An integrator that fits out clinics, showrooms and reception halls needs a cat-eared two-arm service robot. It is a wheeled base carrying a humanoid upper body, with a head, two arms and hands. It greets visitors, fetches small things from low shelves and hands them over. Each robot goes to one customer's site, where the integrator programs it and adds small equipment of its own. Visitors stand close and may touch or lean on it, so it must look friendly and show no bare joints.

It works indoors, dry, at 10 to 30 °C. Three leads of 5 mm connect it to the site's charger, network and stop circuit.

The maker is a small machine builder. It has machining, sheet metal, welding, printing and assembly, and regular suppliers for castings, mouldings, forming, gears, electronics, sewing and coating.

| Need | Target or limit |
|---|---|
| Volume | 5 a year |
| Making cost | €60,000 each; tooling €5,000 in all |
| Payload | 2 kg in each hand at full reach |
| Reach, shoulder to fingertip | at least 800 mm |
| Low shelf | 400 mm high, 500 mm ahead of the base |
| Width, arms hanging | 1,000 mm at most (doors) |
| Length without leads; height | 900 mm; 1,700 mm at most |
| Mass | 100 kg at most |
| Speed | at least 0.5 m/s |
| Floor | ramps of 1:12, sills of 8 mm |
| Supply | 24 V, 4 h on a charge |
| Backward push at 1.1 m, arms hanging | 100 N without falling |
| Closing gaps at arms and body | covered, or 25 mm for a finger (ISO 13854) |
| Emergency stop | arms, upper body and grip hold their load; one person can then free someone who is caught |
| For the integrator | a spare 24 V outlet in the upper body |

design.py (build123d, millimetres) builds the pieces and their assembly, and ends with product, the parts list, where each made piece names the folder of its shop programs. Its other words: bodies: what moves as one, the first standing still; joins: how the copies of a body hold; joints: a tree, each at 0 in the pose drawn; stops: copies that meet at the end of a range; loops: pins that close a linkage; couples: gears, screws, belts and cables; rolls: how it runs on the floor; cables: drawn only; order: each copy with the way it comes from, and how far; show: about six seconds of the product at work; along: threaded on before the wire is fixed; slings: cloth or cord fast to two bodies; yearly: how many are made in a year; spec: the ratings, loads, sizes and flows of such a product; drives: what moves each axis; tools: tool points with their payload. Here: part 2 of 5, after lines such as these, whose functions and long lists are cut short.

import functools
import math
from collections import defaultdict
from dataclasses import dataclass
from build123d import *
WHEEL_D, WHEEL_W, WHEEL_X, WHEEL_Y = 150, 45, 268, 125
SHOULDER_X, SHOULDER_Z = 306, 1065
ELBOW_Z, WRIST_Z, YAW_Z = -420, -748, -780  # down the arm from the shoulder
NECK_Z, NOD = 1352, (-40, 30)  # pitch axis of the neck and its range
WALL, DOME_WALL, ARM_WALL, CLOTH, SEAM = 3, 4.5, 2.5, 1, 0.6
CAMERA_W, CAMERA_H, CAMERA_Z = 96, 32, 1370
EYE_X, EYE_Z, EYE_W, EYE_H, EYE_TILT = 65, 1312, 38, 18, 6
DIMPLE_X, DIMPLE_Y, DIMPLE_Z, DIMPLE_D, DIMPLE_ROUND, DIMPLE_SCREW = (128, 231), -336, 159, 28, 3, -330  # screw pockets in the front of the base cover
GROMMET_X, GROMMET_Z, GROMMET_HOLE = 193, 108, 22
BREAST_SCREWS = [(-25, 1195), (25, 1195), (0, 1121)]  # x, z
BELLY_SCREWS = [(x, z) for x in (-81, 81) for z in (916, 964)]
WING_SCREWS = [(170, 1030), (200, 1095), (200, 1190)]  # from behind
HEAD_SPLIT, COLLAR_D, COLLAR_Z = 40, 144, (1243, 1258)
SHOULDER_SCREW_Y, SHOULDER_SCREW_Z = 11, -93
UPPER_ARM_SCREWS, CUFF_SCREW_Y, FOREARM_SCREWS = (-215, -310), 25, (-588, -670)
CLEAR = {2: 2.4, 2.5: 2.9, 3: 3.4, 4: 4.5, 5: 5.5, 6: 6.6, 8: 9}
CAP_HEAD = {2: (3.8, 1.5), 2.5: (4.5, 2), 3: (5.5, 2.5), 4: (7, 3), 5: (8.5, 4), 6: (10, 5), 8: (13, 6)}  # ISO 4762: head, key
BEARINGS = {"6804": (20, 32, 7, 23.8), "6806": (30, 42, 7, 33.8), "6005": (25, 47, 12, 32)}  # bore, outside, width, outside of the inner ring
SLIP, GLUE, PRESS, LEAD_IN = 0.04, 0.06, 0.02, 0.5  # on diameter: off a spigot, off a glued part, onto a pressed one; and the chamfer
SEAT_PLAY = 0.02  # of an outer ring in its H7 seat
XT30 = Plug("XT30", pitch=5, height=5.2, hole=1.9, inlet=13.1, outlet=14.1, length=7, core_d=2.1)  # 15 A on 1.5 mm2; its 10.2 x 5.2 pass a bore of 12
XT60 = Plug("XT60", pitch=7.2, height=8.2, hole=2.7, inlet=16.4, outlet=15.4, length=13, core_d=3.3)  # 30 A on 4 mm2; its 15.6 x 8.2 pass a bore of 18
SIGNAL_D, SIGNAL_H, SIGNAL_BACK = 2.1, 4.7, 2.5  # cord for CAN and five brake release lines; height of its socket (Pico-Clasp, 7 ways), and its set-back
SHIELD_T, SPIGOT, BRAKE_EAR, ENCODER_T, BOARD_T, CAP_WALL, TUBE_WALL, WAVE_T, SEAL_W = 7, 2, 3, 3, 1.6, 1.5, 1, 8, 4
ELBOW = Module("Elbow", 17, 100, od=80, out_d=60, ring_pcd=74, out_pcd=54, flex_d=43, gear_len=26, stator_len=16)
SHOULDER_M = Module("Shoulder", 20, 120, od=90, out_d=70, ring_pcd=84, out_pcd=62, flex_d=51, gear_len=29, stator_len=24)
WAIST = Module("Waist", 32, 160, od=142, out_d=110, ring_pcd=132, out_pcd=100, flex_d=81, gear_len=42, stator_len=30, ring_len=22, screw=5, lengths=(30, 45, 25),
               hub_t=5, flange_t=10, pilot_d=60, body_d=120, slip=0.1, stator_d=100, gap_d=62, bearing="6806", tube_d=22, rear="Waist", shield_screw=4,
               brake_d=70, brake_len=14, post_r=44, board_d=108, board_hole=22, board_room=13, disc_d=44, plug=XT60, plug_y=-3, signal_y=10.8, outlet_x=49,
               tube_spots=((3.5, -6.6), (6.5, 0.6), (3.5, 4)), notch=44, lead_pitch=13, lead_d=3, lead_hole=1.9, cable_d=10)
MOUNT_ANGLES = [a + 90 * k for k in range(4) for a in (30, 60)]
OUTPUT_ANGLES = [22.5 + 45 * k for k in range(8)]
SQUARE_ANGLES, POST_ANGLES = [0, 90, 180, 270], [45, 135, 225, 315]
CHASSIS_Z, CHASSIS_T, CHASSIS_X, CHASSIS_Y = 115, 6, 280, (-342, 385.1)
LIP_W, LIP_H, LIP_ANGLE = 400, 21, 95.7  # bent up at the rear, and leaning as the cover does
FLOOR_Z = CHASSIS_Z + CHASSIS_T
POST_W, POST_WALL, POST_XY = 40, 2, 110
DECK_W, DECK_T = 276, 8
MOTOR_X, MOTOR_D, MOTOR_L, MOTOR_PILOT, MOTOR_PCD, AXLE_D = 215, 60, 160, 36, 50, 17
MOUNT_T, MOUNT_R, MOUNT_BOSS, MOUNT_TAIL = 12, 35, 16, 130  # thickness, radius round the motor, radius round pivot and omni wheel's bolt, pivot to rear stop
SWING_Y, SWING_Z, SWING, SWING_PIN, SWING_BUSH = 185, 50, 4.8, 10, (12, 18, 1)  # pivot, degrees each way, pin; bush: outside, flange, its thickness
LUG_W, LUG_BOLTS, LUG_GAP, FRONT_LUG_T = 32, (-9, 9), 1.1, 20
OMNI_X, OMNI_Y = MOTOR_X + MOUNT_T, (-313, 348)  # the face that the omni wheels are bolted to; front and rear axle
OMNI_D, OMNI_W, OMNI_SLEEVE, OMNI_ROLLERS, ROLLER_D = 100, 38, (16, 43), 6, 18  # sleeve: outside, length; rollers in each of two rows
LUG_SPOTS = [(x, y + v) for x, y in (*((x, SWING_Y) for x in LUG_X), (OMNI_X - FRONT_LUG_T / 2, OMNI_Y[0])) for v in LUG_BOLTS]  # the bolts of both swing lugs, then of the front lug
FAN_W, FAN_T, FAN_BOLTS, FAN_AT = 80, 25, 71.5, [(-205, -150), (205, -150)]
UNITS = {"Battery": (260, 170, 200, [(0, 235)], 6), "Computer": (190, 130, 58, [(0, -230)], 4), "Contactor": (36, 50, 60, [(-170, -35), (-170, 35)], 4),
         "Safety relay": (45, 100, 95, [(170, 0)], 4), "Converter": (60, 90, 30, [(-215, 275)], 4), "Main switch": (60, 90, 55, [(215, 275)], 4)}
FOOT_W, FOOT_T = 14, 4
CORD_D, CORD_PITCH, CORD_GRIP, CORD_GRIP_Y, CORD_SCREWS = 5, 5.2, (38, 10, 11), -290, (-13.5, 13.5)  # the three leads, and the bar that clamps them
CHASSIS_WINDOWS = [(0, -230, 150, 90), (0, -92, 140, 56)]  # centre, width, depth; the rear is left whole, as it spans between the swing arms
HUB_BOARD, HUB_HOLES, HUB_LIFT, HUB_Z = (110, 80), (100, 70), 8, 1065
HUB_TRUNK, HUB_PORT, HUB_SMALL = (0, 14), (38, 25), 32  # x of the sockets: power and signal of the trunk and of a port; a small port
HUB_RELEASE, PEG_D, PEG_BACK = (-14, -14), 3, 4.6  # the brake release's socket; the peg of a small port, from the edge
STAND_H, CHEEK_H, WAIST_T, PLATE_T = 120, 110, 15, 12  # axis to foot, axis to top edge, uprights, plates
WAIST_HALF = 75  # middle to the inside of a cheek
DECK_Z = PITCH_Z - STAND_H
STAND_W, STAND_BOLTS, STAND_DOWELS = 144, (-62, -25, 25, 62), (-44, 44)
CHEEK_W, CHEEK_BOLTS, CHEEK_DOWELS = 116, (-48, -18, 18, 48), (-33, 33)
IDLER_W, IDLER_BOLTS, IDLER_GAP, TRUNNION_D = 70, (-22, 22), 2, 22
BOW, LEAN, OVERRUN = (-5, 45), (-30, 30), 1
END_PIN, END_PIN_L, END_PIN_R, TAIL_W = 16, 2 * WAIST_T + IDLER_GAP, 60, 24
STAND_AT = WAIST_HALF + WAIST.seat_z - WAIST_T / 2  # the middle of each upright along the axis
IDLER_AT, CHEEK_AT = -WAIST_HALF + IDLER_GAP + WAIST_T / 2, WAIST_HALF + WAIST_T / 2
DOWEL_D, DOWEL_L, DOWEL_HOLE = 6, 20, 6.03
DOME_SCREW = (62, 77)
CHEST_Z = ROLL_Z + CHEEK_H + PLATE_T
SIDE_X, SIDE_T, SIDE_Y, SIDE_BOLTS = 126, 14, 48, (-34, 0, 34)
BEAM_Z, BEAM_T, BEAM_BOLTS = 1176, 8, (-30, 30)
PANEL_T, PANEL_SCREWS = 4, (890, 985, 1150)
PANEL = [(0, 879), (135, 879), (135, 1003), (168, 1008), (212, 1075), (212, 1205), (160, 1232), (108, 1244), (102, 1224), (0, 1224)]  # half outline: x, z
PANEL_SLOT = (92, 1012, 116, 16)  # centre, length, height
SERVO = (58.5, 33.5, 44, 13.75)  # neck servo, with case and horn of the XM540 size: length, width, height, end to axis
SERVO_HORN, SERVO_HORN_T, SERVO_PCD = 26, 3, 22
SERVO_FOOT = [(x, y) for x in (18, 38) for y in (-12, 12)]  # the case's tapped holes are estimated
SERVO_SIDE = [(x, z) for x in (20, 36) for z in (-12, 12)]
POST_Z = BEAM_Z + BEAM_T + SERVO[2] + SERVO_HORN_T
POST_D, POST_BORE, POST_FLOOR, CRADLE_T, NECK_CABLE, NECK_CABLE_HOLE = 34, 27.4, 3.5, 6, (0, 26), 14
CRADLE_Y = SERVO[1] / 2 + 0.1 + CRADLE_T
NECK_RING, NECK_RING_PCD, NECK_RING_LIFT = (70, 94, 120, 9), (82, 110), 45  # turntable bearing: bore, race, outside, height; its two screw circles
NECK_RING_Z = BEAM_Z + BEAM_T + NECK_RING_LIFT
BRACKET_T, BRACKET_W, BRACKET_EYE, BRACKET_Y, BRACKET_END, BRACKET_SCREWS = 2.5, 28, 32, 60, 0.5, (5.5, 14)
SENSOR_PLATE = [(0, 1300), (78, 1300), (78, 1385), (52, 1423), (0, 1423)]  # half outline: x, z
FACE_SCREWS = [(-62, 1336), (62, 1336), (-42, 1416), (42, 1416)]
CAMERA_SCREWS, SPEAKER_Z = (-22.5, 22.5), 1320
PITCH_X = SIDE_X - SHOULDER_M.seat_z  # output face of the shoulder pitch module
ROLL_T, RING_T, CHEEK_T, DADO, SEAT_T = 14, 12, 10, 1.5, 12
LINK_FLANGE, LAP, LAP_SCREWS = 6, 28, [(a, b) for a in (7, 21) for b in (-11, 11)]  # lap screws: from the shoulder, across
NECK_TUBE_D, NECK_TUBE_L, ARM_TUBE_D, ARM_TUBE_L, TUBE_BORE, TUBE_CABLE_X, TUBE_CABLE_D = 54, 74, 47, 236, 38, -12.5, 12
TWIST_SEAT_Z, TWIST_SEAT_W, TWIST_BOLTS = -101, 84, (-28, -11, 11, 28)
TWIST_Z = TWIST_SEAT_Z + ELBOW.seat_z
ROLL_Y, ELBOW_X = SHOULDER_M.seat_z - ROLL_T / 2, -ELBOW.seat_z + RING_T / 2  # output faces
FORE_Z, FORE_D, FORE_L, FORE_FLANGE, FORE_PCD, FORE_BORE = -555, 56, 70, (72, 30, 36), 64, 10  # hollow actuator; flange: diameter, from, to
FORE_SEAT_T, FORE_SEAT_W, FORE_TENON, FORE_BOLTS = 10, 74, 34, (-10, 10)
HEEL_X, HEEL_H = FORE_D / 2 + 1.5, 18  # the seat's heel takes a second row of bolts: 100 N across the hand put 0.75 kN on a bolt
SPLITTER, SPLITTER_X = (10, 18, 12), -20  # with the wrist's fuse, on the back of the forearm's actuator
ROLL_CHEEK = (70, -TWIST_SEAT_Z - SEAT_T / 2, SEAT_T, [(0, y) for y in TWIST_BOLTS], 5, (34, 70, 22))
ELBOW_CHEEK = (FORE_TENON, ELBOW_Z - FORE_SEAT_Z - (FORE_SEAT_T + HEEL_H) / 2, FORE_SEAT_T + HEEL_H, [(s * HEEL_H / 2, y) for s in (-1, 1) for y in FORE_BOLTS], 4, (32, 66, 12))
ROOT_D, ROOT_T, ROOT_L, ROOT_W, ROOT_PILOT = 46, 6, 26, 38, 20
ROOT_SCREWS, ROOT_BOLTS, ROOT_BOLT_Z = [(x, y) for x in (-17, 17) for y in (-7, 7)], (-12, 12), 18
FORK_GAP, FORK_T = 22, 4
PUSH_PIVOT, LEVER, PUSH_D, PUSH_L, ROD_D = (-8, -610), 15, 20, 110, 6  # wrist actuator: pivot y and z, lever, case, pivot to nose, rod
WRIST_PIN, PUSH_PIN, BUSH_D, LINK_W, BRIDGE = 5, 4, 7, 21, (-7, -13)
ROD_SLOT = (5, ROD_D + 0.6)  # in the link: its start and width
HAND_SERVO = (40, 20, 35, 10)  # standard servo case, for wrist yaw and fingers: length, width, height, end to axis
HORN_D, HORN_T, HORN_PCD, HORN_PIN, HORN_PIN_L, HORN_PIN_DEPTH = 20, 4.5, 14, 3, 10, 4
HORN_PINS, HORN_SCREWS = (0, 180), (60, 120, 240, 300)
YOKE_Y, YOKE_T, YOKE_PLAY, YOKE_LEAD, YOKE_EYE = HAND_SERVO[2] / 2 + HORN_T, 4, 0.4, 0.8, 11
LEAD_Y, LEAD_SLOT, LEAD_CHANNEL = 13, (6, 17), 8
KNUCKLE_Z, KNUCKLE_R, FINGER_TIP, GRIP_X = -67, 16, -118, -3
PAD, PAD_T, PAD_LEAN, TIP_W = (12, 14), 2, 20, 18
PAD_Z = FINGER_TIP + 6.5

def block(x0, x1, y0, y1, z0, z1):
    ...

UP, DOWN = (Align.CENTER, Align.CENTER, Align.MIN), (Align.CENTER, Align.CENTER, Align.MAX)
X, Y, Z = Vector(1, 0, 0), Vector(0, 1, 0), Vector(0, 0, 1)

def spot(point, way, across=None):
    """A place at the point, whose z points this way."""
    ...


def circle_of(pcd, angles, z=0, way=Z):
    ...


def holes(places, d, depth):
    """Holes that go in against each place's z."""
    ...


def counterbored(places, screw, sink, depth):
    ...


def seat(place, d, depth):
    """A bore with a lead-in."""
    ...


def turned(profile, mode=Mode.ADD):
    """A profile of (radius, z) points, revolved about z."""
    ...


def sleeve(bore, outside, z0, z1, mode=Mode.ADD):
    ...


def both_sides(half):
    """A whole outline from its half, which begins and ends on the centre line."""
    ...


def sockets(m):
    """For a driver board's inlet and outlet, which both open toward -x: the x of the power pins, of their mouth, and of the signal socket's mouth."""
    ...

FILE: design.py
def make_cap(m):
    """Rear cap, open end up; z = 0 is the board's top, which its four bosses clamp. The inlet's plugs go in at its notch.
    Its window vents the board and lets fingers at the outlet's plugs, whose cores are tied to the rib across it."""
    r, rim, floor = m.body_d / 2 - 0.5, m.brake_z - m.board_z + BOARD_T - 0.3, -m.board_room
    (_, mouth, _), (pins, nose, _) = sockets(m)
    rib, half = nose - m.plug.length - 2, m.signal_y + 4.5
    with BuildPart() as cap:
        turned([(0, floor - CAP_WALL), (r - 2, floor - CAP_WALL), (r, floor), (r, rim), (r - CAP_WALL, rim), (r - CAP_WALL, floor + 1), (r - CAP_WALL - 1, floor), (0, floor)])
        with Locations(*circle_of(2 * m.post_r, POST_ANGLES)):
            Cylinder(4.4, m.board_room, align=DOWN)
        counterbored(circle_of(2 * m.post_r, POST_ANGLES, floor - CAP_WALL, -Z), 3, m.board_room + CAP_WALL - 3, m.board_room + CAP_WALL)
        holes(circle_of(2 * m.shield_r, SQUARE_ANGLES, rim), CAP_HEAD[m.shield_screw][0] + 3, m.shield_screw + 0.5)
        add(block(-r, mouth + SIGNAL_BACK, -m.notch / 2, m.notch / 2, floor - CAP_WALL, 1), mode=Mode.SUBTRACT)
        with BuildSketch(Plane.XY.offset(floor)), Locations((rib - 5, 0)):
            RectangleRounded(pins - rib + 1, 2 * half, 2, align=(Align.MIN, Align.CENTER))
        extrude(amount=-CAP_WALL, mode=Mode.SUBTRACT)
        add(block(rib - 1.5, rib + 1.5, -half - 2, half + 2, floor - CAP_WALL, -(m.plug.height + m.plug.core_d) / 2 - 0.5))
    return cap.part


def module_seat(m, thickness):
    """The bore and tapped holes by which a plate below z = 0 carries a module."""
    seat(Pos(), m.body_d, thickness)
    holes(circle_of(m.ring_pcd, MOUNT_ANGLES), m.screw, thickness)


def output_seat(m, thickness, groove):
    """The pilot, screw holes and cable groove of a cheek that lies on an output, above z = 0."""
    seat(spot((0, 0, 0), -Z), m.pilot_d, thickness)
    counterbored(circle_of(m.out_pcd, OUTPUT_ANGLES, thickness), m.screw, m.screw + 1, thickness)
    extrude(Pos(groove / 2, 0, thickness) * Face(Wire.make_rect(groove, m.cable_d + 4)), m.cable_d + 1, dir=-Z, mode=Mode.SUBTRACT)


def make_seal(m):
    """Shaft seal that keeps the reducer's grease from the motor."""
    r, lip = m.seat_d / 2 - 1, m.journal / 2
    with BuildPart() as seal:
        turned([(lip, 2), (lip + 1, 0), (r, 0), (r, SEAL_W), (r - 1, SEAL_W), (r - 1.2, 1.2), (lip + 1.6, 1.2), (lip + 1, 3), (lip, 3)])
    return seal.part


# ---------------------------------------------------------------- base
def unit_feet(name):
    """Where the screws of a boxed unit stand, about its middle."""
    width, depth = UNITS[name][:2]
    return [(x * (width + FOOT_W) / 2, y * (depth / 2 - 10)) for x in (-1, 1) for y in ((-1, 1) if width > 100 else (0,))]


def corners(width, depth=None):
    return [(x * width / 2, y * (depth or width) / 2) for x in (-1, 1) for y in (-1, 1)]


def chassis_taps():
    """Tapped holes of the chassis, by thread."""
    taps = defaultdict(list)
    taps[5] += [(side * x, DIMPLE_SCREW) for side in (-1, 1) for x in DIMPLE_X]
    taps[4] += [(x + u, y + v) for x, y in FAN_AT for u, v in corners(FAN_BOLTS)]
    taps[4] += [(GROMMET_X + x, CORD_GRIP_Y) for x in CORD_SCREWS]
    taps[3] += corners(*HUB_HOLES)
    for name, (*_, places, screw) in UNITS.items():
        taps[screw] += [(x + u, y + v) for x, y in places for u, v in unit_feet(name)]
    return taps


def make_chassis():
    with BuildPart() as chassis:
        with BuildSketch():
            with Locations((0, sum(CHASSIS_Y) / 2)):
                RectangleRounded(2 * CHASSIS_X, CHASSIS_Y[1] - CHASSIS_Y[0], 25)
            with Locations((-CHASSIS_X, WHEEL_Y), (CHASSIS_X, WHEEL_Y)):
                RectangleRounded(2 * (CHASSIS_X - WHEEL_X + WHEEL_W / 2 + 2), WHEEL_D - 2, 8, mode=Mode.SUBTRACT)
            with Locations((GROMMET_X - 7, CHASSIS_Y[0])):
                RectangleRounded(38, 72, 8, mode=Mode.SUBTRACT)
            for x, y, width, depth in CHASSIS_WINDOWS:
                with Locations((x, y)):
                    RectangleRounded(width, depth, 12, mode=Mode.SUBTRACT)
            with Locations(*FAN_AT):
                Circle(FAN_W / 2 - 3, mode=Mode.SUBTRACT)
            with Locations(*corners(2 * POST_XY)):
                Circle(10, mode=Mode.SUBTRACT)  # vents the welded posts
        extrude(amount=CHASSIS_T)
        bend = Axis((0, CHASSIS_Y[1], 2 * CHASSIS_T), X)
        edge = Face(Wire.make_polygon([(x, CHASSIS_Y[1], z) for x, z in ((-LIP_W / 2, 0), (LIP_W / 2, 0), (LIP_W / 2, CHASSIS_T), (-LIP_W / 2, CHASSIS_T))]))
        revolve(edge, bend, LIP_ANGLE)
        extrude(edge.rotate(bend, LIP_ANGLE), LIP_H, dir=Y.rotate(Axis.X, LIP_ANGLE))
        holes([Pos(0, 0, -CHASSIS_Z) * p * Pos(0, 0, -WALL) for side in (-1, 1) for p in cover_spots(side)[2:]], 5, CHASSIS_T + 1)
        holes([Pos(side * x, y, CHASSIS_T) for side in (-1, 1) for x, y in LUG_SPOTS], CLEAR[6], CHASSIS_T)
        for screw, points in chassis_taps().items():
            holes([Pos(x, y, CHASSIS_T) for x, y in points], screw, CHASSIS_T)
    return chassis.part


def make_post():
    with BuildPart() as post:
        with BuildSketch():
            RectangleRounded(POST_W, POST_W, 2 * POST_WALL)
            RectangleRounded(POST_W - 2 * POST_WALL, POST_W - 2 * POST_WALL, POST_WALL, mode=Mode.SUBTRACT)
        extrude(amount=DECK_Z - DECK_T - FLOOR_Z)
    return post.part


def stand_holes(turn, thickness):
    """Bolt and dowel holes for the two uprights of a waist joint whose axis is turned so far from x."""
    at = lambda along, across: [Rot(0, 0, turn) * Pos(along, a, thickness) for a in across]
    holes(at(STAND_AT, STAND_BOLTS) + at(IDLER_AT, IDLER_BOLTS), CLEAR[8], thickness)
    holes(at(STAND_AT, STAND_DOWELS), DOWEL_HOLE, thickness)


def cheek_holes(turn, thickness):
    """The same for its two cheeks, with the notch by which the harness comes up."""
    at = lambda along, across: [Rot(0, 0, turn) * Pos(along, a, thickness) for a in across]
    holes(at(CHEEK_AT, CHEEK_BOLTS) + at(-CHEEK_AT, IDLER_BOLTS), CLEAR[8], thickness)
    holes(at(CHEEK_AT, CHEEK_DOWELS), DOWEL_HOLE, thickness)
    holes(at(CHEEK_AT + 2, [0]), 16, thickness)
    with Locations(*at(CHEEK_AT + 12, [0])):
        Box(20, 16, thickness, align=DOWN, mode=Mode.SUBTRACT)


def make_deck():
    with BuildPart() as deck:
        with BuildSketch():
            RectangleRounded(DECK_W, DECK_W, 12)
            with Locations((WAIST_HALF + WAIST.cable_z + 4, 0)):
                RectangleRounded(28, 70, 12, mode=Mode.SUBTRACT)
            with Locations((75, 0)):
                RectangleRounded(70, 130, 15, mode=Mode.SUBTRACT)
        extrude(amount=DECK_T)
        stand_holes(0, DECK_T)
    return deck.part


def make_motor_mount():
    """The swing arm that carries a wheel's gear motor and an omni wheel; x points to the rear and y up from the axle. Its crown and its tail stop on the chassis."""
    pivot, omni, tip_r = Vector(SWING_Y - WHEEL_Y, SWING_Z - WHEEL_D / 2), Vector(OMNI_Y[1] - WHEEL_Y, (OMNI_D - WHEEL_D) / 2), 8
    tip = pivot + Vector(MOUNT_TAIL, CHASSIS_Z - SWING_Z - tip_r - 0.05).rotate(Axis.Z, -SWING)
    root, top, foot = Vector(tip.X, pivot.Y), pivot.Y + MOUNT_BOSS, pivot.Y - MOUNT_BOSS
    with BuildPart() as mount:
        with BuildSketch():
            Polygon((0, -MOUNT_R), (pivot.X, foot), (omni.X, foot), (omni.X, top), (pivot.X, top), (0, MOUNT_BOSS), align=None)
            Circle(MOUNT_R)
            with Locations(omni):
                Circle(MOUNT_BOSS)
            SlotCenterPoint((root + tip) / 2, tip, 2 * tip_r)
            fillet(vertices().filter_by(lambda v: 1 < v.X < omni.X - 1 and top - 1 < v.Y < MOUNT_BOSS), 10)
        extrude(amount=MOUNT_T)
        for face in (spot((0, 0, 0), -Z), Pos(0, 0, MOUNT_T)):
            seat(face, MOTOR_PILOT, MOUNT_T)
        holes(circle_of(MOTOR_PCD, POST_ANGLES, MOUNT_T), CLEAR[5], MOUNT_T)
        holes([Pos(pivot.X, pivot.Y, MOUNT_T)], SWING_PIN - PRESS, MOUNT_T)
        holes([Pos(omni.X, omni.Y, MOUNT_T)], 8, MOUNT_T)
    return mount.part


def make_lug(z, thickness, bore):
    """Hangs a pin or bolt at this height under the chassis; x is up."""
    reach = CHASSIS_Z - z
    with BuildPart() as lug:
        extrude(upright(SWING_BUSH[0], LUG_W, reach), thickness, dir=-Z)
        holes([Pos()], bore, thickness)
        holes([spot((reach, y, -thickness / 2), X) for y in LUG_BOLTS], 6, 15)
    return lug.part


def make_swing_lug():
    return make_lug(SWING_Z, MOUNT_T, SWING_BUSH[0])


def make_front_lug():
    return make_lug(OMNI_D / 2, FRONT_LUG_T, 8)


def make_swing_bush():
    """Flanged bush; z = 0 lies on the lug."""
    outside, flange, t = SWING_BUSH
    with BuildPart() as bush:
        sleeve(SWING_PIN + SLIP, outside + PRESS, t - MOUNT_T, 0)
        sleeve(SWING_PIN + SLIP, flange, 0, t)
    return bush.part


def make_wheel_motor():
    with BuildPart() as motor:
        r = MOTOR_D / 2
        turned([(11.05, -30), (11.05, 3), ((MOTOR_PILOT - SLIP) / 2, 3), ((MOTOR_PILOT - SLIP) / 2, 0), (r, 0), (r, -58), (r - 2, -58), (r - 2, -130), (r, -130), (r, -MOTOR_L), (0, -MOTOR_L), (0, -30)])
        holes(circle_of(MOTOR_PCD, POST_ANGLES), 5, 11)
    return motor.part


def make_wheel_axle():
    """The gear motor's output: a 17 mm shaft with a 5 x 5 key (DIN 6885) and a tapped end."""
    hub = WHEEL_X - WHEEL_W / 2 - MOTOR_X
    with BuildPart() as axle:
        turned([(0, -29.9), (11, -29.9), (11, hub), ((AXLE_D - SLIP) / 2, hub), ((AXLE_D - SLIP) / 2, hub + WHEEL_W - 1), (0, hub + WHEEL_W - 1)])
        with Locations((AXLE_D / 2 - 0.5, 0, hub + 6)):
            Box(5, 4.98, 32, align=UP)
        holes([Pos(0, 0, hub + WHEEL_W - 1)], 6, 18)
    return axle.part


def make_wheel():
    r, w = WHEEL_D / 2, WHEEL_W
    with BuildPart() as wheel:
        turned([(AXLE_D / 2, 0), (20, 0), (22, 17), (r - 22, 17), (r - 20, 0), (r - 3, 0), (r, 4), (r, w - 4), (r - 3, w), (r - 20, w), (r - 22, w - 17), (22, w - 17), (20, w), (AXLE_D / 2, w)])
        with Locations((AXLE_D / 2 - 0.2, 0, 0)):
            Box(5, 5, w, align=UP, mode=Mode.SUBTRACT)
    return wheel.part


def omni_race(gap):
    """The outside of an omni wheel's sleeve."""
    r, half = OMNI_SLEEVE[0] / 2 + gap, OMNI_W / 2 - 4 + gap
    return [(r, -half), (r + 3, -half), (r + 3, half), (r, half)]


def make_omni_sleeve():
    """The omni wheel's fixed part, which its bolt clamps."""
    r, half = (v / 2 for v in OMNI_SLEEVE)
    with BuildPart() as omni_sleeve:
        turned([(4.1, -half), (r, -half), *omni_race(0), (r, half), (4.1, half)])
    return omni_sleeve.part


def make_omni_wheel():
    """Two staggered rows of barrel rollers let it run sideways as the robot turns."""
    r, w, bore = OMNI_D / 2, OMNI_W / 2, OMNI_SLEEVE[0] / 2 + SLIP
    axle, end = r - ROLLER_D / 2, Vector(r, 0).rotate(Axis.Z, 110 / OMNI_ROLLERS)
    with BuildPart() as roller:
        with BuildSketch():
            with BuildLine():
                ThreePointArc((end.X, -end.Y), (r, 0), end)
                Polyline(end, (axle, end.Y), (axle, -end.Y), (end.X, -end.Y))
            make_face()
        revolve(axis=Axis((axle, 0, 0), Y))
    with BuildPart() as wheel:
        turned([(bore, -w), *omni_race(SLIP), (bore, w), (16, w), (18, w - 5), (axle + 2, w - 5), (axle + 2, 5 - w), (18, 5 - w), (16, -w)])
        for row in (-1, 1):
            with Locations((0, 0, row * w / 2)), PolarLocations(0, OMNI_ROLLERS, (row + 1) * 90 / OMNI_ROLLERS):
                add(roller.part)
    return wheel.part


def make_unit(name):
    """A boxed unit on two feet."""
    width, depth, height, _, screw = UNITS[name]
    with BuildPart() as unit:
        with BuildSketch():
            RectangleRounded(width, depth, 4)
        extrude(amount=height)
        chamfer(unit.edges().group_by(Axis.Z)[-1], 2)
        Box(width + 2 * FOOT_W, depth - 8, FOOT_T, align=UP)
        holes([Pos(x, y, FOOT_T) for x, y in unit_feet(name)], CLEAR[screw], FOOT_T)
        if name == "Computer":
            with Locations((0, 0, height)), GridLocations(12, 0, 14, 1):
                Box(7, depth, 10, align=DOWN, mode=Mode.SUBTRACT)
    return unit.part


def make_fan():
    with BuildPart() as fan:
        with BuildSketch():
            RectangleRounded(FAN_W, FAN_W, 4)
            Circle(FAN_W / 2 - 2, mode=Mode.SUBTRACT)
            Circle(15)
            with PolarLocations(26, 7):
                Rectangle(26, 3)
        extrude(amount=FAN_T)
        holes([Pos(x, y, FAN_T) for x, y in corners(FAN_BOLTS)], CLEAR[4], FAN_T)
    return fan.part


def make_hub_board():
    with BuildPart() as board:
        with BuildSketch():
            RectangleRounded(*HUB_BOARD, 3)
        extrude(amount=BOARD_T)
        holes([Pos(x, y, BOARD_T) for x, y in corners(*HUB_HOLES)], 3.2, BOARD_T)
        half = HUB_BOARD[1] / 2
        for plug, x, y in ((XT60, HUB_TRUNK[0], XT60.inlet - half), (XT60, HUB_TRUNK[0], half - XT60.outlet), *((XT30, s * HUB_PORT[0], XT30.outlet - half) for s in (-1, 1))):
            holes([Pos(x + s * plug.pitch / 2, y, BOARD_T) for s in (-1, 1)], plug.hole, BOARD_T)
        holes([Pos(s * HUB_SMALL, half - PEG_BACK, BOARD_T) for s in (-1, 1)], PEG_D, BOARD_T)
    return board.part


def make_grommet():
    """Rubber grommet; z = 0 is the cover's outside."""
    r = GROMMET_HOLE / 2
    with BuildPart() as grommet:
        turned([(r - 3.5, 1.5), (r + 1, 1.5), (r + 2, 0.1), (r, 0.1), (r, -WALL - 0.2), (r + 1.5, -WALL - 0.2), (r, -WALL - 2.5), (r - 3.5, -WALL - 2.5)])
    return grommet.part


def make_cord_grip():
    """Nylon bar that squeezes the three leads onto the chassis."""
    with BuildPart() as bar:
        Box(*CORD_GRIP, align=UP)
        Box(3 * CORD_PITCH, CORD_GRIP[1], 0.85 * CORD_D, align=UP, mode=Mode.SUBTRACT)
        holes([Pos(x, 0, CORD_GRIP[2]) for x in CORD_SCREWS], CLEAR[4], CORD_GRIP[2])
    return bar.part


def make_push_button():
    """22 mm push button (IEC 60947-5-1); z = 0 is the cover's outside."""
    with BuildPart() as switch:
        turned([(0, -45), (9.5, -45), (9.5, -14), (11, -14), (11, 0), (14.5, 0), (14, 4), (10.5, 4), (10.5, 3), (0, 3)])
    return switch.part


def make_selector():
    """22 mm rotary switch (IEC 60947-5-1) with a bar knob; z = 0 is the cover's outside."""
    body = make_push_button()
    with BuildPart() as selector:
        add(body)
        with BuildSketch():
            SlotOverall(20, 6)
        extrude(amount=13)
    return selector.part


def make_stop_button():
    """22 mm mushroom button (IEC 60947-5-1); z = 0 is the cover's outside."""
    with BuildPart() as button:
        turned([(0, -45), (9.5, -45), (9.5, -14), (11, -14), (11, 0), (14.5, 0), (14.5, 8), (9, 8), (9, 16), (20, 16), (20, 22), (14, 27), (0, 29)])
    return button.part


# ---------------------------------------------------------------- waist
def upright(radius, width, reach):
    """The outline of an upright: round about the axis, and as wide as this at its edge, which lies at +x."""
    return Face(Wire([Edge.make_three_point_arc((0, radius), (-radius, 0), (0, -radius)),
                      *Wire.make_polygon([(0, -radius), (reach, -width / 2), (reach, width / 2), (0, radius)], close=False).edges()]))


def edge_holes(reach, z, bolts, dowels=()):
    holes([spot((reach, y, z), X) for y in bolts], 8, 24)
    if dowels:
        depth = DOWEL_L / 2 + 4
        holes([spot((reach, y, z), X) for y in dowels], DOWEL_D - PRESS, depth)
        with Locations(*[spot((reach - depth, y, z), -X) for y in dowels]):  # the drill's point
            Cone(DOWEL_D / 2 - 0.1, 0, 0.29 * DOWEL_D, align=UP, mode=Mode.SUBTRACT)


def make_waist_stand():
    with BuildPart() as stand:
        extrude(upright(STAND_W / 2, STAND_W, STAND_H), WAIST_T, dir=-Z)
        module_seat(WAIST, WAIST_T)
        edge_holes(STAND_H, -WAIST_T / 2, STAND_BOLTS, STAND_DOWELS)
    return stand.part


def make_waist_cheek():
    with BuildPart() as cheek:
        extrude(upright(CHEEK_W / 2, CHEEK_W, CHEEK_H), WAIST_T, dir=Z)
        output_seat(WAIST, WAIST_T, CHEEK_H)
        edge_holes(CHEEK_H, WAIST_T / 2, CHEEK_BOLTS, CHEEK_DOWELS)
    return cheek.part


def end_pins(sweep, z=0):
    """Where an idler stand's two stop pins stand, for a joint of this range."""
    beyond = OVERRUN + math.degrees(math.asin((TAIL_W + END_PIN) / 2 / END_PIN_R))
    return circle_of(2 * END_PIN_R, (beyond - sweep[0], -beyond - sweep[1]), z)


def make_idler_stand(sweep):
    with BuildPart() as stand:
        with BuildSketch():
            add(upright(24, IDLER_W, STAND_H))
            with Locations(*end_pins(sweep)):
                Circle(END_PIN)
            make_hull()
        extrude(amount=WAIST_T, dir=-Z)
        seat(Pos(), TRUNNION_D, WAIST_T)
        holes(end_pins(sweep), END_PIN - PRESS, WAIST_T)
        holes([Pos(76, 0, 0)], 30, WAIST_T)
        edge_holes(STAND_H, -WAIST_T / 2, IDLER_BOLTS)
    return stand.part


def make_idler_cheek():
    _, outside, width, _ = BEARINGS["6005"]
    with BuildPart() as cheek:
        with BuildSketch():
            add(upright(IDLER_W / 2, IDLER_W, CHEEK_H))
            SlotCenterPoint((-END_PIN_R / 2, 0), (-END_PIN_R, 0), TAIL_W)
            fillet(vertices().filter_by(lambda v: -IDLER_W / 2 < v.X < -1), 10)
        extrude(amount=WAIST_T, dir=Z)
        seat(spot((0, 0, 0), -Z), outside - PRESS, width)
        holes([Pos(0, 0, WAIST_T)], outside - 5, WAIST_T)
        holes([Pos(58, 0, WAIST_T)], 36, WAIST_T)
        edge_holes(CHEEK_H, WAIST_T / 2, IDLER_BOLTS)
    return cheek.part


def trunnion_profile():
    journal, width = (BEARINGS["6005"][0] + 0.01) / 2, BEARINGS["6005"][2]
    shank, c, top = (TRUNNION_D + 0.06) / 2, LEAD_IN, IDLER_GAP + width
    return [(6, top), (journal - c, top), (journal, top - c), (journal, IDLER_GAP), (15, IDLER_GAP), (15, 0), (shank, 0), (shank, 1 + c - WAIST_T), (shank - c, 1 - WAIST_T), (6, 1 - WAIST_T)]


def make_trunnion():
    with BuildPart() as trunnion:
        turned(trunnion_profile())
    return trunnion.part


def make_hip_plate():
    """Joins the cheeks of the pitch joint, and carries the roll joint and the dome."""
    with BuildPart() as plate:
        with BuildSketch():
            RectangleRounded(2 * (CHEEK_AT + 10), 170, 20)
            with Locations((0, -27), (0, 52)):
                RectangleRounded(100, 42, 12, mode=Mode.SUBTRACT)
        extrude(amount=PLATE_T)
        cheek_holes(0, PLATE_T)
        stand_holes(90, PLATE_T)
        holes([Pos(x, y, PLATE_T) for x, y in corners(2 * DOME_SCREW[0], 2 * DOME_SCREW[1])], 4, PLATE_T)
    return plate.part


# ---------------------------------------------------------------- chest
def make_chest_floor():
    half = [(0, -CHEEK_AT - 9), (60, -CHEEK_AT - 9), (SIDE_X + 2, -SIDE_Y), (SIDE_X + 2, SIDE_Y), (60, CHEEK_AT + 9), (0, CHEEK_AT + 9)]
    with BuildPart() as floor:
        with BuildSketch():
            Polygon(*both_sides(half), align=None)
            fillet(vertices(), 10)
            with Locations((-48, 0), (48, 0)):
                RectangleRounded(70, 100, 20, mode=Mode.SUBTRACT)
        extrude(amount=PLATE_T)
        cheek_holes(90, PLATE_T)
        holes([Pos(side * (SIDE_X - SIDE_T / 2), y, PLATE_T) for side in (-1, 1) for y in SIDE_BOLTS], CLEAR[6], PLATE_T)
    return floor.part


def make_chest_side():
    """Carries a shoulder pitch module; x points down from its axis."""
    foot, top = SHOULDER_Z - CHEST_Z, SHOULDER_Z - BEAM_Z
    with BuildPart() as side:
        with BuildSketch():
            with Locations(((foot + top) / 2, 0)):
                Rectangle(foot - top, 2 * SIDE_Y)
            with Locations((114, 0)):
                RectangleRounded(112, 60, 16, mode=Mode.SUBTRACT)
            with Locations((-73, 0)):
                RectangleRounded(34, 60, 16, mode=Mode.SUBTRACT)
        extrude(amount=-SIDE_T)
        module_seat(SHOULDER_M, SIDE_T)
        holes([spot((foot, y, -SIDE_T / 2), X) for y in SIDE_BOLTS], 6, 18)
        holes([spot((top, y, -SIDE_T / 2), -X) for y in BEAM_BOLTS], 5, 16)
        holes([spot((SHOULDER_Z - z, s * SIDE_Y, -SIDE_T / 2), s * Y) for z in PANEL_SCREWS for s in (-1, 1)], 4, 11)
    return side.part


def make_shoulder_beam():
    """Ties the sides together and carries the neck's bearing and yaw servo."""
    with BuildPart() as beam:
        with BuildSketch():
            RectangleRounded(2 * SIDE_X, 2 * SIDE_Y - 4, 3)
            with Locations((-65, 0), (65, 0)):
                RectangleRounded(70, 60, 15, mode=Mode.SUBTRACT)
            Circle(SERVO_HORN / 2 + 1, mode=Mode.SUBTRACT)
        extrude(amount=BEAM_T)
        holes([Pos(s * (SIDE_X - SIDE_T / 2), y, BEAM_T) for s in (-1, 1) for y in BEAM_BOLTS], CLEAR[5], BEAM_T)
        holes([Pos(y, -x, BEAM_T) for x, y in SERVO_FOOT], CLEAR[2.5], BEAM_T)
        holes(circle_of(NECK_RING_PCD[1], POST_ANGLES, BEAM_T), 4, BEAM_T)
        holes([Pos(0, 32, BEAM_T)], 16, BEAM_T)
    return beam.part


def make_chest_panel():
    """The grey plate that shows between breast and wings. Drawn as it stands, about y = 0."""
    x, z, length, height = PANEL_SLOT
    with BuildPart() as plate:
        with BuildSketch(Plane.XZ):
            Polygon(*both_sides(PANEL), align=None)
            fillet(vertices(), 4)
            with Locations((-x, z), (x, z)):
                SlotOverall(length, height, mode=Mode.SUBTRACT)
            with Locations((0, 935)):
                RectangleRounded(130, 85, 15, mode=Mode.SUBTRACT)
            with Locations((-48, 1145), (48, 1145)):
                RectangleRounded(66, 66, 15, mode=Mode.SUBTRACT)
        extrude(amount=PANEL_T / 2, both=True)
        face = lambda points: [spot((x, -PANEL_T / 2, z), -Y) for x, z in points]
        holes(face([(s * (SIDE_X - SIDE_T / 2), z) for s in (-1, 1) for z in PANEL_SCREWS]), CLEAR[4], PANEL_T)
        holes(face(BREAST_SCREWS + BELLY_SCREWS + [(s * x, z) for s in (-1, 1) for x, z in WING_SCREWS]), 4, PANEL_T)
        holes(face([(x, HUB_Z + z) for x, z in corners(*HUB_HOLES)]), 3, PANEL_T)
    return plate.part


# ---------------------------------------------------------------- neck and head frame
def make_servo(size, foot=(), side=()):
    """A servo's case, its axis along z and its length along +x."""
    length, width, height, end = size
    with BuildPart() as case:
        with BuildSketch(Plane.XY.offset(-height / 2)), Locations((length / 2 - end, 0)):
            RectangleRounded(length, width, 1.5)
        extrude(amount=height)
        holes([Pos(0, 0, height / 2)], 0.3 * width + 0.08, height)
        if foot:
            holes([spot((x, y, -height / 2), -Z) for x, y in foot], 2.5, 5)
            holes([spot((x, s * width / 2, z), s * Y) for x, z in side for s in (-1, 1)], 2.5, 5)
    return case.part


def horn_screws(z, way):
    return circle_of(SERVO_PCD, SQUARE_ANGLES, z, way)


def horn_and_idler(size, d, thickness):
    """A servo's output: the horn and, on the same spindle, the idler."""
    inner, outer, spindle = size[2] / 2 + 0.1, size[2] / 2 + thickness, 0.15 * size[1]
    turned([(0, outer), (d / 2, outer), (d / 2, inner), (spindle, inner), (spindle, -inner), (d / 2, -inner), (d / 2, -outer), (0, -outer)])


def neck_horn_taps():
    return [place for s in (-1, 1) for place in horn_screws(s * (SERVO[2] / 2 + SERVO_HORN_T), s * Z)], 2.5, SERVO_HORN_T - 0.1


def make_neck_horn():
    with BuildPart() as horn:
        horn_and_idler(SERVO, SERVO_HORN, SERVO_HORN_T)
        holes(*neck_horn_taps())
    return horn.part


def make_neck_ring(outer):
    """A ring of the turntable bearing that carries the head, so that the yaw servo only turns it."""
    (bore, race, outside, height), gap = NECK_RING, 0.08 * outer
    r, rim = race / 2 + gap, (outside if outer else bore) / 2
    with BuildPart() as ring:
        turned([(rim, 0), (r, 0), (r, height / 2 - 2), (r - 2, height / 2), (r, height / 2 + 2), (r, height), (rim, height)])
        holes(circle_of(NECK_RING_PCD[outer], POST_ANGLES, height), CLEAR[4] if outer else 4, height)
    return ring.part


def make_neck_post():
    """Collar, column and the cradle that holds the pitch servo by both sides. z = 0 lies on the yaw servo's horn, and its land on the bearing's inner ring."""
    shelf, land = NECK_Z - SERVO[0] + SERVO[3] - POST_Z, NECK_RING_Z + NECK_RING[3] - POST_Z
    r, column, land_r, (low, high) = COLLAR_D / 2, POST_D / 2, NECK_RING[1] / 2 - 1, (z - POST_Z for z in COLLAR_Z)
    dish = low + POST_FLOOR
    with BuildPart() as post:
        turned([(0, 0), (column, 0), (column, land), (land_r, land), (land_r, low), (r - 2, low), (r, low + 2), (r, high), (r - 3, high), (r - 3, dish + 3), (r - 8, dish),
                (column + 2, dish), (column, dish + 2.5), (column, shelf - 2 * CRADLE_T), (column + 3, shelf - CRADLE_T), (POST_BORE / 2, shelf - CRADLE_T),
                (POST_BORE / 2, POST_FLOOR), (0, POST_FLOOR)])
        with BuildSketch(Plane.YZ), Locations((0, shelf)):
            with Locations((0, -CRADLE_T)):
                Rectangle(2 * CRADLE_Y, 30 + CRADLE_T, align=(Align.CENTER, Align.MIN))
            Rectangle(2 * (CRADLE_Y - CRADLE_T), 30, align=(Align.CENTER, Align.MIN), mode=Mode.SUBTRACT)
        extrude(amount=SERVO[2] / 2 - 2, both=True)
        holes([Pos(0, 0, shelf)], POST_BORE, CRADLE_T)
        holes(horn_screws(POST_FLOOR, Z), CLEAR[2.5], POST_FLOOR)
        holes(circle_of(NECK_RING_PCD[0], POST_ANGLES, dish), CLEAR[4], dish - land)
        holes([spot((x, CRADLE_Y, NECK_Z - POST_Z - down), Y) for down, x in SERVO_SIDE], CLEAR[2.5], 2 * CRADLE_Y)
        holes([Pos(*NECK_CABLE, dish)], NECK_CABLE_HOLE, dish - land)
    return post.part


def make_head_bracket():
    """One of the two bent angles on the pitch servo's horn and idler; the origin is on that axis."""
    inner, t = SERVO[2] / 2 + SERVO_HORN_T, BRACKET_T
    with BuildPart() as bracket:
        with BuildSketch(Plane.XY.offset(-BRACKET_EYE / 2)):
            RectangleRounded(2 * (inner + t), 2 * BRACKET_Y, 2 * t)
            RectangleRounded(2 * inner, 2 * (BRACKET_Y - t), t, mode=Mode.SUBTRACT)
        extrude(amount=BRACKET_EYE)
        with BuildSketch(Plane.YZ.offset(BRACKET_END)):
            Circle(BRACKET_EYE / 2)
            Rectangle(BRACKET_Y, BRACKET_W, align=(Align.MAX, Align.CENTER))
        extrude(amount=inner + t, mode=Mode.INTERSECT)
        holes([spot((inner + t, 0, 0), X, -Z) * p for p in horn_screws(0, Z)], CLEAR[2.5], t)
        holes([spot((x, -BRACKET_Y, 0), -Y) for x in BRACKET_SCREWS], 2.5, t)
    return bracket.part


def make_sensor_plate():
    """Carries cameras, speaker and the face. Drawn as it stands, its back on y = 0."""
    with BuildPart() as plate:
        with BuildSketch(Plane.XZ):
            Polygon(*both_sides(SENSOR_PLATE), align=None)
            fillet(vertices(), 5)
            with Locations((-40, CAMERA_Z), (40, CAMERA_Z)):
                Circle(NECK_CABLE_HOLE / 2, mode=Mode.SUBTRACT)  # passes a USB-C plug
            with Locations((-EYE_X, EYE_Z), (EYE_X, EYE_Z), (0, SPEAKER_Z)):
                Circle(4, mode=Mode.SUBTRACT)
        extrude(amount=BRACKET_T)
        holes([spot((x, 0, z), Y) for x, z in FACE_SCREWS + [(x, CAMERA_Z) for x in CAMERA_SCREWS]], CLEAR[3], BRACKET_T)
        holes([spot((s * x, 0, NECK_Z), Y) for s in (-1, 1) for x in BRACKET_SCREWS], CLEAR[2.5], BRACKET_T)
    return plate.part


def make_depth_camera():
    """Looks along z; its back is on z = 0."""
    with BuildPart() as camera:
        with BuildSketch():
            RectangleRounded(CAMERA_W - 2, CAMERA_H - 2, 4)
        extrude(amount=33)
        holes([Pos(x, 0, 33) for x in (-32, -12, 12, 32)], 9, 1)
        holes([spot((x, 0, 0), -Z) for x in CAMERA_SCREWS], 3, 6)
    return camera.part


def make_eye_camera():
    with BuildPart() as camera:
        Box(16, 14, 4, align=UP)
        Cylinder(4, 9, align=UP)
    return camera.part


def make_speaker():
    with BuildPart() as speaker:
        turned([(0, 0), (12, 0), (18, 9), (18, 12), (16, 12), (5, 8), (0, 9)])
    return speaker.part


# ---------------------------------------------------------------- arm links
def link_profile(m, d, length):
    pilot, c, floor = m.pilot_d / 2, LEAD_IN, length - LAP - 6
    return [(0, length), (d / 2 - c, length), (d / 2, length - c), (d / 2, LINK_FLANGE), (m.out_d / 2 - c, LINK_FLANGE), (m.out_d / 2, LINK_FLANGE - c), (m.out_d / 2, 0),
            (pilot + c, 0), (pilot, c), (pilot, SPIGOT + 2), (TUBE_BORE / 2, SPIGOT + 2), (TUBE_BORE / 2, floor), (0, floor)]

def make_link(m, d, length, plate, screws=()):
    """A flanged tube on a module's output. A half lap at its far end takes the next ring, against a shoulder."""
    with BuildPart() as link:
        turned(link_profile(m, d, length))
        holes(circle_of(m.out_pcd, OUTPUT_ANGLES, LINK_FLANGE), CLEAR[m.screw], LINK_FLANGE)
        with Locations((plate / 2, 0, length)):
            Box(d, d, LAP, align=(Align.MAX, Align.CENTER, Align.MAX), mode=Mode.SUBTRACT)
        holes([spot((plate / 2, y, length - LAP + z), -X) for z, y in LAP_SCREWS], 5, d / 2)
        holes([Pos(TUBE_CABLE_X, 0, length - LAP)], TUBE_CABLE_D, 7)
        if screws:
            holes([spot((s * d / 2, 0, z), s * X) for z in screws for s in (-1, 1)], 3, d / 4)
    return link.part


def make_shoulder_neck():
    return make_link(SHOULDER_M, NECK_TUBE_D, NECK_TUBE_L, ROLL_T)


def make_arm_tube():
    return make_link(ELBOW, ARM_TUBE_D, ARM_TUBE_L, RING_T, [TWIST_Z - z for z in UPPER_ARM_SCREWS])


ROLL_TONGUE, ELBOW_TONGUE = SHOULDER_X - PITCH_X - NECK_TUBE_L + LAP, TWIST_Z - ARM_TUBE_L + LAP - ELBOW_Z


def make_module_ring(m, thickness, tongue, width):
    """A ring that carries a module, with a tongue for a link's half lap."""
    with BuildPart() as ring:
        with BuildSketch():
            Circle(m.od / 2 + 1)
            Rectangle(tongue, width, align=(Align.MIN, Align.CENTER))
            fillet(vertices().filter_by(lambda v: 1 < v.X < tongue - 1), 8)
        extrude(amount=-thickness)
        module_seat(m, thickness)
        counterbored([spot((tongue - x, y, -thickness), -Z) for x, y in LAP_SCREWS], 5, thickness - 6.5, thickness)
    return ring.part


def make_roll_ring():
    return make_module_ring(SHOULDER_M, ROLL_T, ROLL_TONGUE, NECK_TUBE_D - 4)


def make_elbow_ring():
    return make_module_ring(ELBOW, RING_T, ELBOW_TONGUE, ARM_TUBE_D - 3)


def make_cheek(m, width, seat_at, seat_t, bolts, screw, window):
    """Lies on a module's output and carries the next seat in a dado. The harness runs down its groove and in at its window."""
    start, end, across = window
    with BuildPart() as cheek:
        extrude(upright(m.out_d / 2 + 2, width, seat_at + seat_t / 2 + 4), CHEEK_T, dir=Z)
        output_seat(m, CHEEK_T, (start + end) / 2)
        with BuildSketch(), Locations(((start + end) / 2, 0)):
            SlotOverall(end - start, across)
        extrude(amount=CHEEK_T, mode=Mode.SUBTRACT)
        with Locations((seat_at, 0, 0)):
            Box(seat_t + SLIP, 2 * m.od, DADO, align=UP, mode=Mode.SUBTRACT)
        counterbored([Pos(seat_at + x, y, CHEEK_T) for x, y in bolts], screw, 5, CHEEK_T)
    return cheek.part


def make_roll_cheek():
    return make_cheek(SHOULDER_M, *ROLL_CHEEK)


def make_elbow_cheek():
    return make_cheek(ELBOW, *ELBOW_CHEEK)


def seat_outline(width, reach, tenon):
    """A square seat with a tenon toward +x."""
    with BuildSketch() as outline:
        RectangleRounded(width, width, 6)
        Rectangle(reach, tenon, align=(Align.MIN, Align.CENTER))
        fillet(vertices().filter_by(lambda v: abs(v.X - width / 2) < 0.01 and abs(abs(v.Y) - tenon / 2) < 0.01), 3.2)
    return outline.sketch


def make_twist_seat():
    reach = DADO - ROLL_Y
    outline = seat_outline(TWIST_SEAT_W, reach, 65)
    with BuildPart() as twist_seat:
        extrude(outline, -SEAT_T)
        module_seat(ELBOW, SEAT_T)
        holes([spot((reach, y, -SEAT_T / 2), X) for y in TWIST_BOLTS], 5, 18)
        z = TWIST_SEAT_Z - SHOULDER_SCREW_Z
        holes([spot((x, s * TWIST_SEAT_W / 2, z), s * Y) for x in (-SHOULDER_SCREW_Y, SHOULDER_SCREW_Y) for s in (-1, 1)], 3, 12)
    return twist_seat.part


def make_forearm_seat():
    """Carries the forearm's actuator. Its tenon rises to a heel, which lies in the elbow cheek's dado."""
    reach = DADO + ELBOW_X
    outline = seat_outline(FORE_SEAT_W, reach, FORE_TENON)
    with BuildPart() as forearm_seat:
        extrude(outline, -FORE_SEAT_T)
        add(block(HEEL_X, reach, -FORE_TENON / 2, FORE_TENON / 2, -FORE_SEAT_T - HEEL_H, -FORE_SEAT_T))
        seat(Pos(), FORE_D, FORE_SEAT_T)
        holes(circle_of(FORE_PCD, POST_ANGLES), 3, FORE_SEAT_T)
        holes([spot((reach, y, -FORE_SEAT_T / 2 - z), X) for y in FORE_BOLTS for z in (0, HEEL_H)], 4, 19)
        holes([spot((s * FORE_SEAT_W / 2, y, -FORE_SEAT_T / 2), s * X) for y in (-CUFF_SCREW_Y, CUFF_SCREW_Y) for s in (-1, 1)], 3, 10)
    return forearm_seat.part


def make_forearm_actuator():
    """Hollow strain wave actuator with brake, size 11; z = 0 is its output face."""
    flange, top, foot = FORE_FLANGE
    r, bore = (FORE_D - SLIP) / 2, FORE_BORE / 2 + 1.05
    with BuildPart() as case:
        turned([(ROOT_D / 2 + 0.05, -3), (r, -3), (r, -top), (flange / 2, -top), (flange / 2, -foot), (r, -foot), (r, 1 - FORE_L), (r - 1, -FORE_L), (bore, -FORE_L), (bore, -10.1), (ROOT_D / 2 + 0.05, -10.1)])
        holes(circle_of(FORE_PCD, POST_ANGLES, -top), CLEAR[3], foot - top)
    return case.part


def make_forearm_output():
    bore, pilot = FORE_BORE / 2, (ROOT_PILOT - SLIP) / 2
    with BuildPart() as output:
        turned([(bore, 1.5), (pilot, 1.5), (pilot, 0), (ROOT_D / 2, 0), (ROOT_D / 2, -10), (bore + 1, -10), (bore + 1, 2 - FORE_L), (bore, 2 - FORE_L)])
        holes([Pos(x, y, 0) for x, y in ROOT_SCREWS], 3, 8)
    return output.part


def make_splitter():
    with BuildPart() as splitter:
        with BuildSketch():
            RectangleRounded(*SPLITTER[:2], 1.5)
        extrude(amount=SPLITTER[2])
    return splitter.part


# ---------------------------------------------------------------- wrist and hand
def make_wrist_root():
    with BuildPart() as root:
        Cylinder(ROOT_D / 2, ROOT_T, align=UP)
        Box(FORK_GAP, ROOT_W, ROOT_L, align=UP)
        seat(spot((0, 0, 0), -Z), ROOT_PILOT, 2)
        holes([Pos(0, 0, ROOT_L)], 12, ROOT_L)
        holes([Pos(x, y, ROOT_T) for x, y in ROOT_SCREWS], CLEAR[3], ROOT_T)
        holes([spot((FORK_GAP / 2, y, ROOT_BOLT_Z), X) for y in ROOT_BOLTS], 4, FORK_GAP)
    return root.part


def make_fork_plate():
    """One side of the wrist's fork: x points forward and z up the arm from the wrist's axis."""
    top, knee = FORE_Z - ROOT_T - 4.5 - WRIST_Z, PUSH_PIVOT[1] - WRIST_Z
    with BuildPart() as plate:
        with BuildSketch(Plane.XZ):
            Polygon((8, 0), (ROOT_W / 2, knee), (ROOT_W / 2, top), (-ROOT_W / 2, top), (-ROOT_W / 2, knee), (-8, 0), align=None)
            Circle(8)
        extrude(amount=FORK_T / 2, both=True)
        face = lambda points: [spot((x, FORK_T / 2, z), Y) for x, z in points]
        holes(face([(0, 0)]), WRIST_PIN - PRESS, FORK_T)
        holes(face([(-PUSH_PIVOT[0], knee)]), PUSH_PIN - PRESS, FORK_T)
        holes(face([(x, FORE_Z - ROOT_BOLT_Z - WRIST_Z) for x in ROOT_BOLTS]), CLEAR[4], FORK_T)
        holes(face([(0, z - WRIST_Z) for z in FOREARM_SCREWS]), 3, FORK_T)
    return plate.part


PUSH_REACH = math.hypot(PUSH_PIVOT[0] + LEVER, PUSH_PIVOT[1] - WRIST_Z)


def make_push_case():
    """Ball screw actuator: it pivots about y at the origin and pushes along z."""
    with BuildPart() as case:
        turned([(0, 5), (PUSH_D / 2 - 2, 5), (PUSH_D / 2, 8), (PUSH_D / 2, PUSH_L - 3), (PUSH_D / 2 - 3, PUSH_L), (ROD_D / 2 + 0.03, PUSH_L), (ROD_D / 2 + 0.03, PUSH_L - 12),
                (ROD_D / 2 + 2.03, PUSH_L - 12), (ROD_D / 2 + 2.03, PUSH_L - 40), (0, PUSH_L - 40)])
        with Locations(spot((0, 0, 0), Y)):
            Cylinder(6, FORK_GAP - 0.4)
        holes([spot((0, FORK_GAP / 2, 0), Y)], PUSH_PIN + SLIP, FORK_GAP)
    return case.part


def make_push_rod():
    """Its rod, at mid stroke, with the nut that ends the stroke both ways."""
    nut = PUSH_L - 26
    with BuildPart() as push_rod:
        turned([(0, nut - 2), (ROD_D / 2 + 2, nut - 2), (ROD_D / 2 + 2, nut + 2), (ROD_D / 2, nut + 2), (ROD_D / 2, PUSH_REACH - 3), (0, PUSH_REACH - 3)])
        with Locations(spot((0, 0, PUSH_REACH), Y)):
            Cylinder(4.5, ROD_D + 0.2)
        holes([spot((0, ROD_D, PUSH_REACH), Y)], PUSH_PIN + SLIP, 2 * ROD_D)
    return push_rod.part


def horn_spots(angles, side=-1, out=0):
    """Places on a hand servo's horn (-1) or idler (1), so far out from its face."""
    return circle_of(HORN_PCD, angles, side * (YOKE_Y + out), side * Z)


def hand_horn_taps():
    return horn_spots(HORN_SCREWS), 2.5, HORN_T - 0.1


def make_hand_horn():
    with BuildPart() as horn:
        horn_and_idler(HAND_SERVO, HORN_D, HORN_T)
        holes(*hand_horn_taps())
        holes(horn_spots(HORN_PINS) + horn_spots(HORN_PINS, 1), HORN_PIN - PRESS, HORN_PIN_DEPTH)
    return horn.part


def fork_pins(servo):
    """The outer ends of the dowel holes in a fork round the servo at this place."""
    return [servo * p for p in horn_spots(HORN_PINS, -1, YOKE_T) + horn_spots(HORN_PINS, 1, YOKE_PLAY + YOKE_T)]


def fork_holes(servo):
    holes(fork_pins(servo), HORN_PIN + SEAT_PLAY, YOKE_T)
    holes([servo * p for p in horn_spots(HORN_SCREWS, -1, YOKE_T)], CLEAR[2.5], YOKE_T)


KNUCKLE = spot((0, 0, KNUCKLE_Z), Y, Z)


def make_wrist_link():
    """Pitches about y at the origin, by its lever toward +x; its yoke holds the yaw servo's horn and idler."""
    yaw = YAW_Z - WRIST_Z
    end = yaw - YOKE_EYE
    arm = lambda x: [(x, BRIDGE[1]), (x, end + YOKE_LEAD), (x + YOKE_LEAD, end), (x + YOKE_T, end), (x + YOKE_T, BRIDGE[0])]
    with BuildPart() as link:
        with BuildSketch(Plane.XZ):
            Polygon(*arm(YOKE_Y), *[(-x, z) for x, z in arm(YOKE_Y + YOKE_PLAY)[::-1]], align=None)
            Polygon((-6, BRIDGE[0]), (LEVER + 4.5, BRIDGE[0]), (LEVER + 4.5, 0), (LEVER, 4.5), (0, 6), (-6, 0), align=None)
            Circle(6)
            with Locations((LEVER, 0)):
                Circle(4.5)
            fillet(vertices().filter_by(lambda v: abs(v.Y - BRIDGE[1]) < 0.01 or abs(v.Y - BRIDGE[0]) < 0.01 and abs(v.X + 6) < 0.01), 2.6)
            fillet(vertices().filter_by(lambda v: abs(v.Y - BRIDGE[0]) < 0.01 and abs(v.X - LEVER - 4.5) < 0.01), 2.6)
        extrude(amount=LINK_W / 2, both=True)
        with BuildSketch(Plane.XY.offset(BRIDGE[0])), Locations((ROD_SLOT[0] + 20, 0)):
            SlotOverall(40, ROD_SLOT[1])
        extrude(amount=20, mode=Mode.SUBTRACT)
        holes([spot((0, LINK_W / 2, 0), Y)], BUSH_D, LINK_W)
        holes([spot((LEVER, LINK_W / 2, 0), Y)], PUSH_PIN - PRESS, LINK_W)
        with BuildSketch(Plane.XY.offset(BRIDGE[0])), Locations((-LEAD_Y, 0)):
            SlotOverall(*LEAD_SLOT[::-1], rotation=90)
        extrude(amount=BRIDGE[1] - BRIDGE[0], mode=Mode.SUBTRACT)
        chamfer(link.edges(Select.LAST).filter_by(Plane.XY), LEAD_IN)
        fork_holes(spot((0, 0, yaw), -X, -Z))
    return link.part


def pad_seat(side, z):
    """The x at this height of the leaning face that carries the pad of finger (1) or thumb (-1). Shut, the pads' lower edges meet."""
    lean = math.radians(PAD_LEAN)
    return GRIP_X + side * (0.1 + PAD_T * math.cos(lean) + (z - PAD_Z) * math.tan(lean) + PAD[0] / 2 * math.sin(lean))


def pad_place(side):
    return spot((pad_seat(side, PAD_Z), 0, PAD_Z), Vector(-side, 0, math.tan(math.radians(PAD_LEAN))), Vector(side * math.tan(math.radians(PAD_LEAN)), 0, 1))


def jaw(side, *rows):
    """The sections of finger or thumb: rows of z, the x of face and back, and width; then the two ends of the pad's seat."""
    heel, sections = 2 * PAD_Z - FINGER_TIP, []
    for z, face, back, across in (*rows, *((z, pad_seat(side, z), pad_seat(side, z) + side * t, w) for z, t, w in ((heel, 5, TIP_W + 8), (FINGER_TIP, 3.5, TIP_W)))):
        with BuildSketch(Plane.XY.offset(z)) as section, Locations(((face + back) / 2, 0)):
            RectangleRounded(abs(back - face), across, 1.5)
        sections.append(section.sketch)
    return sections
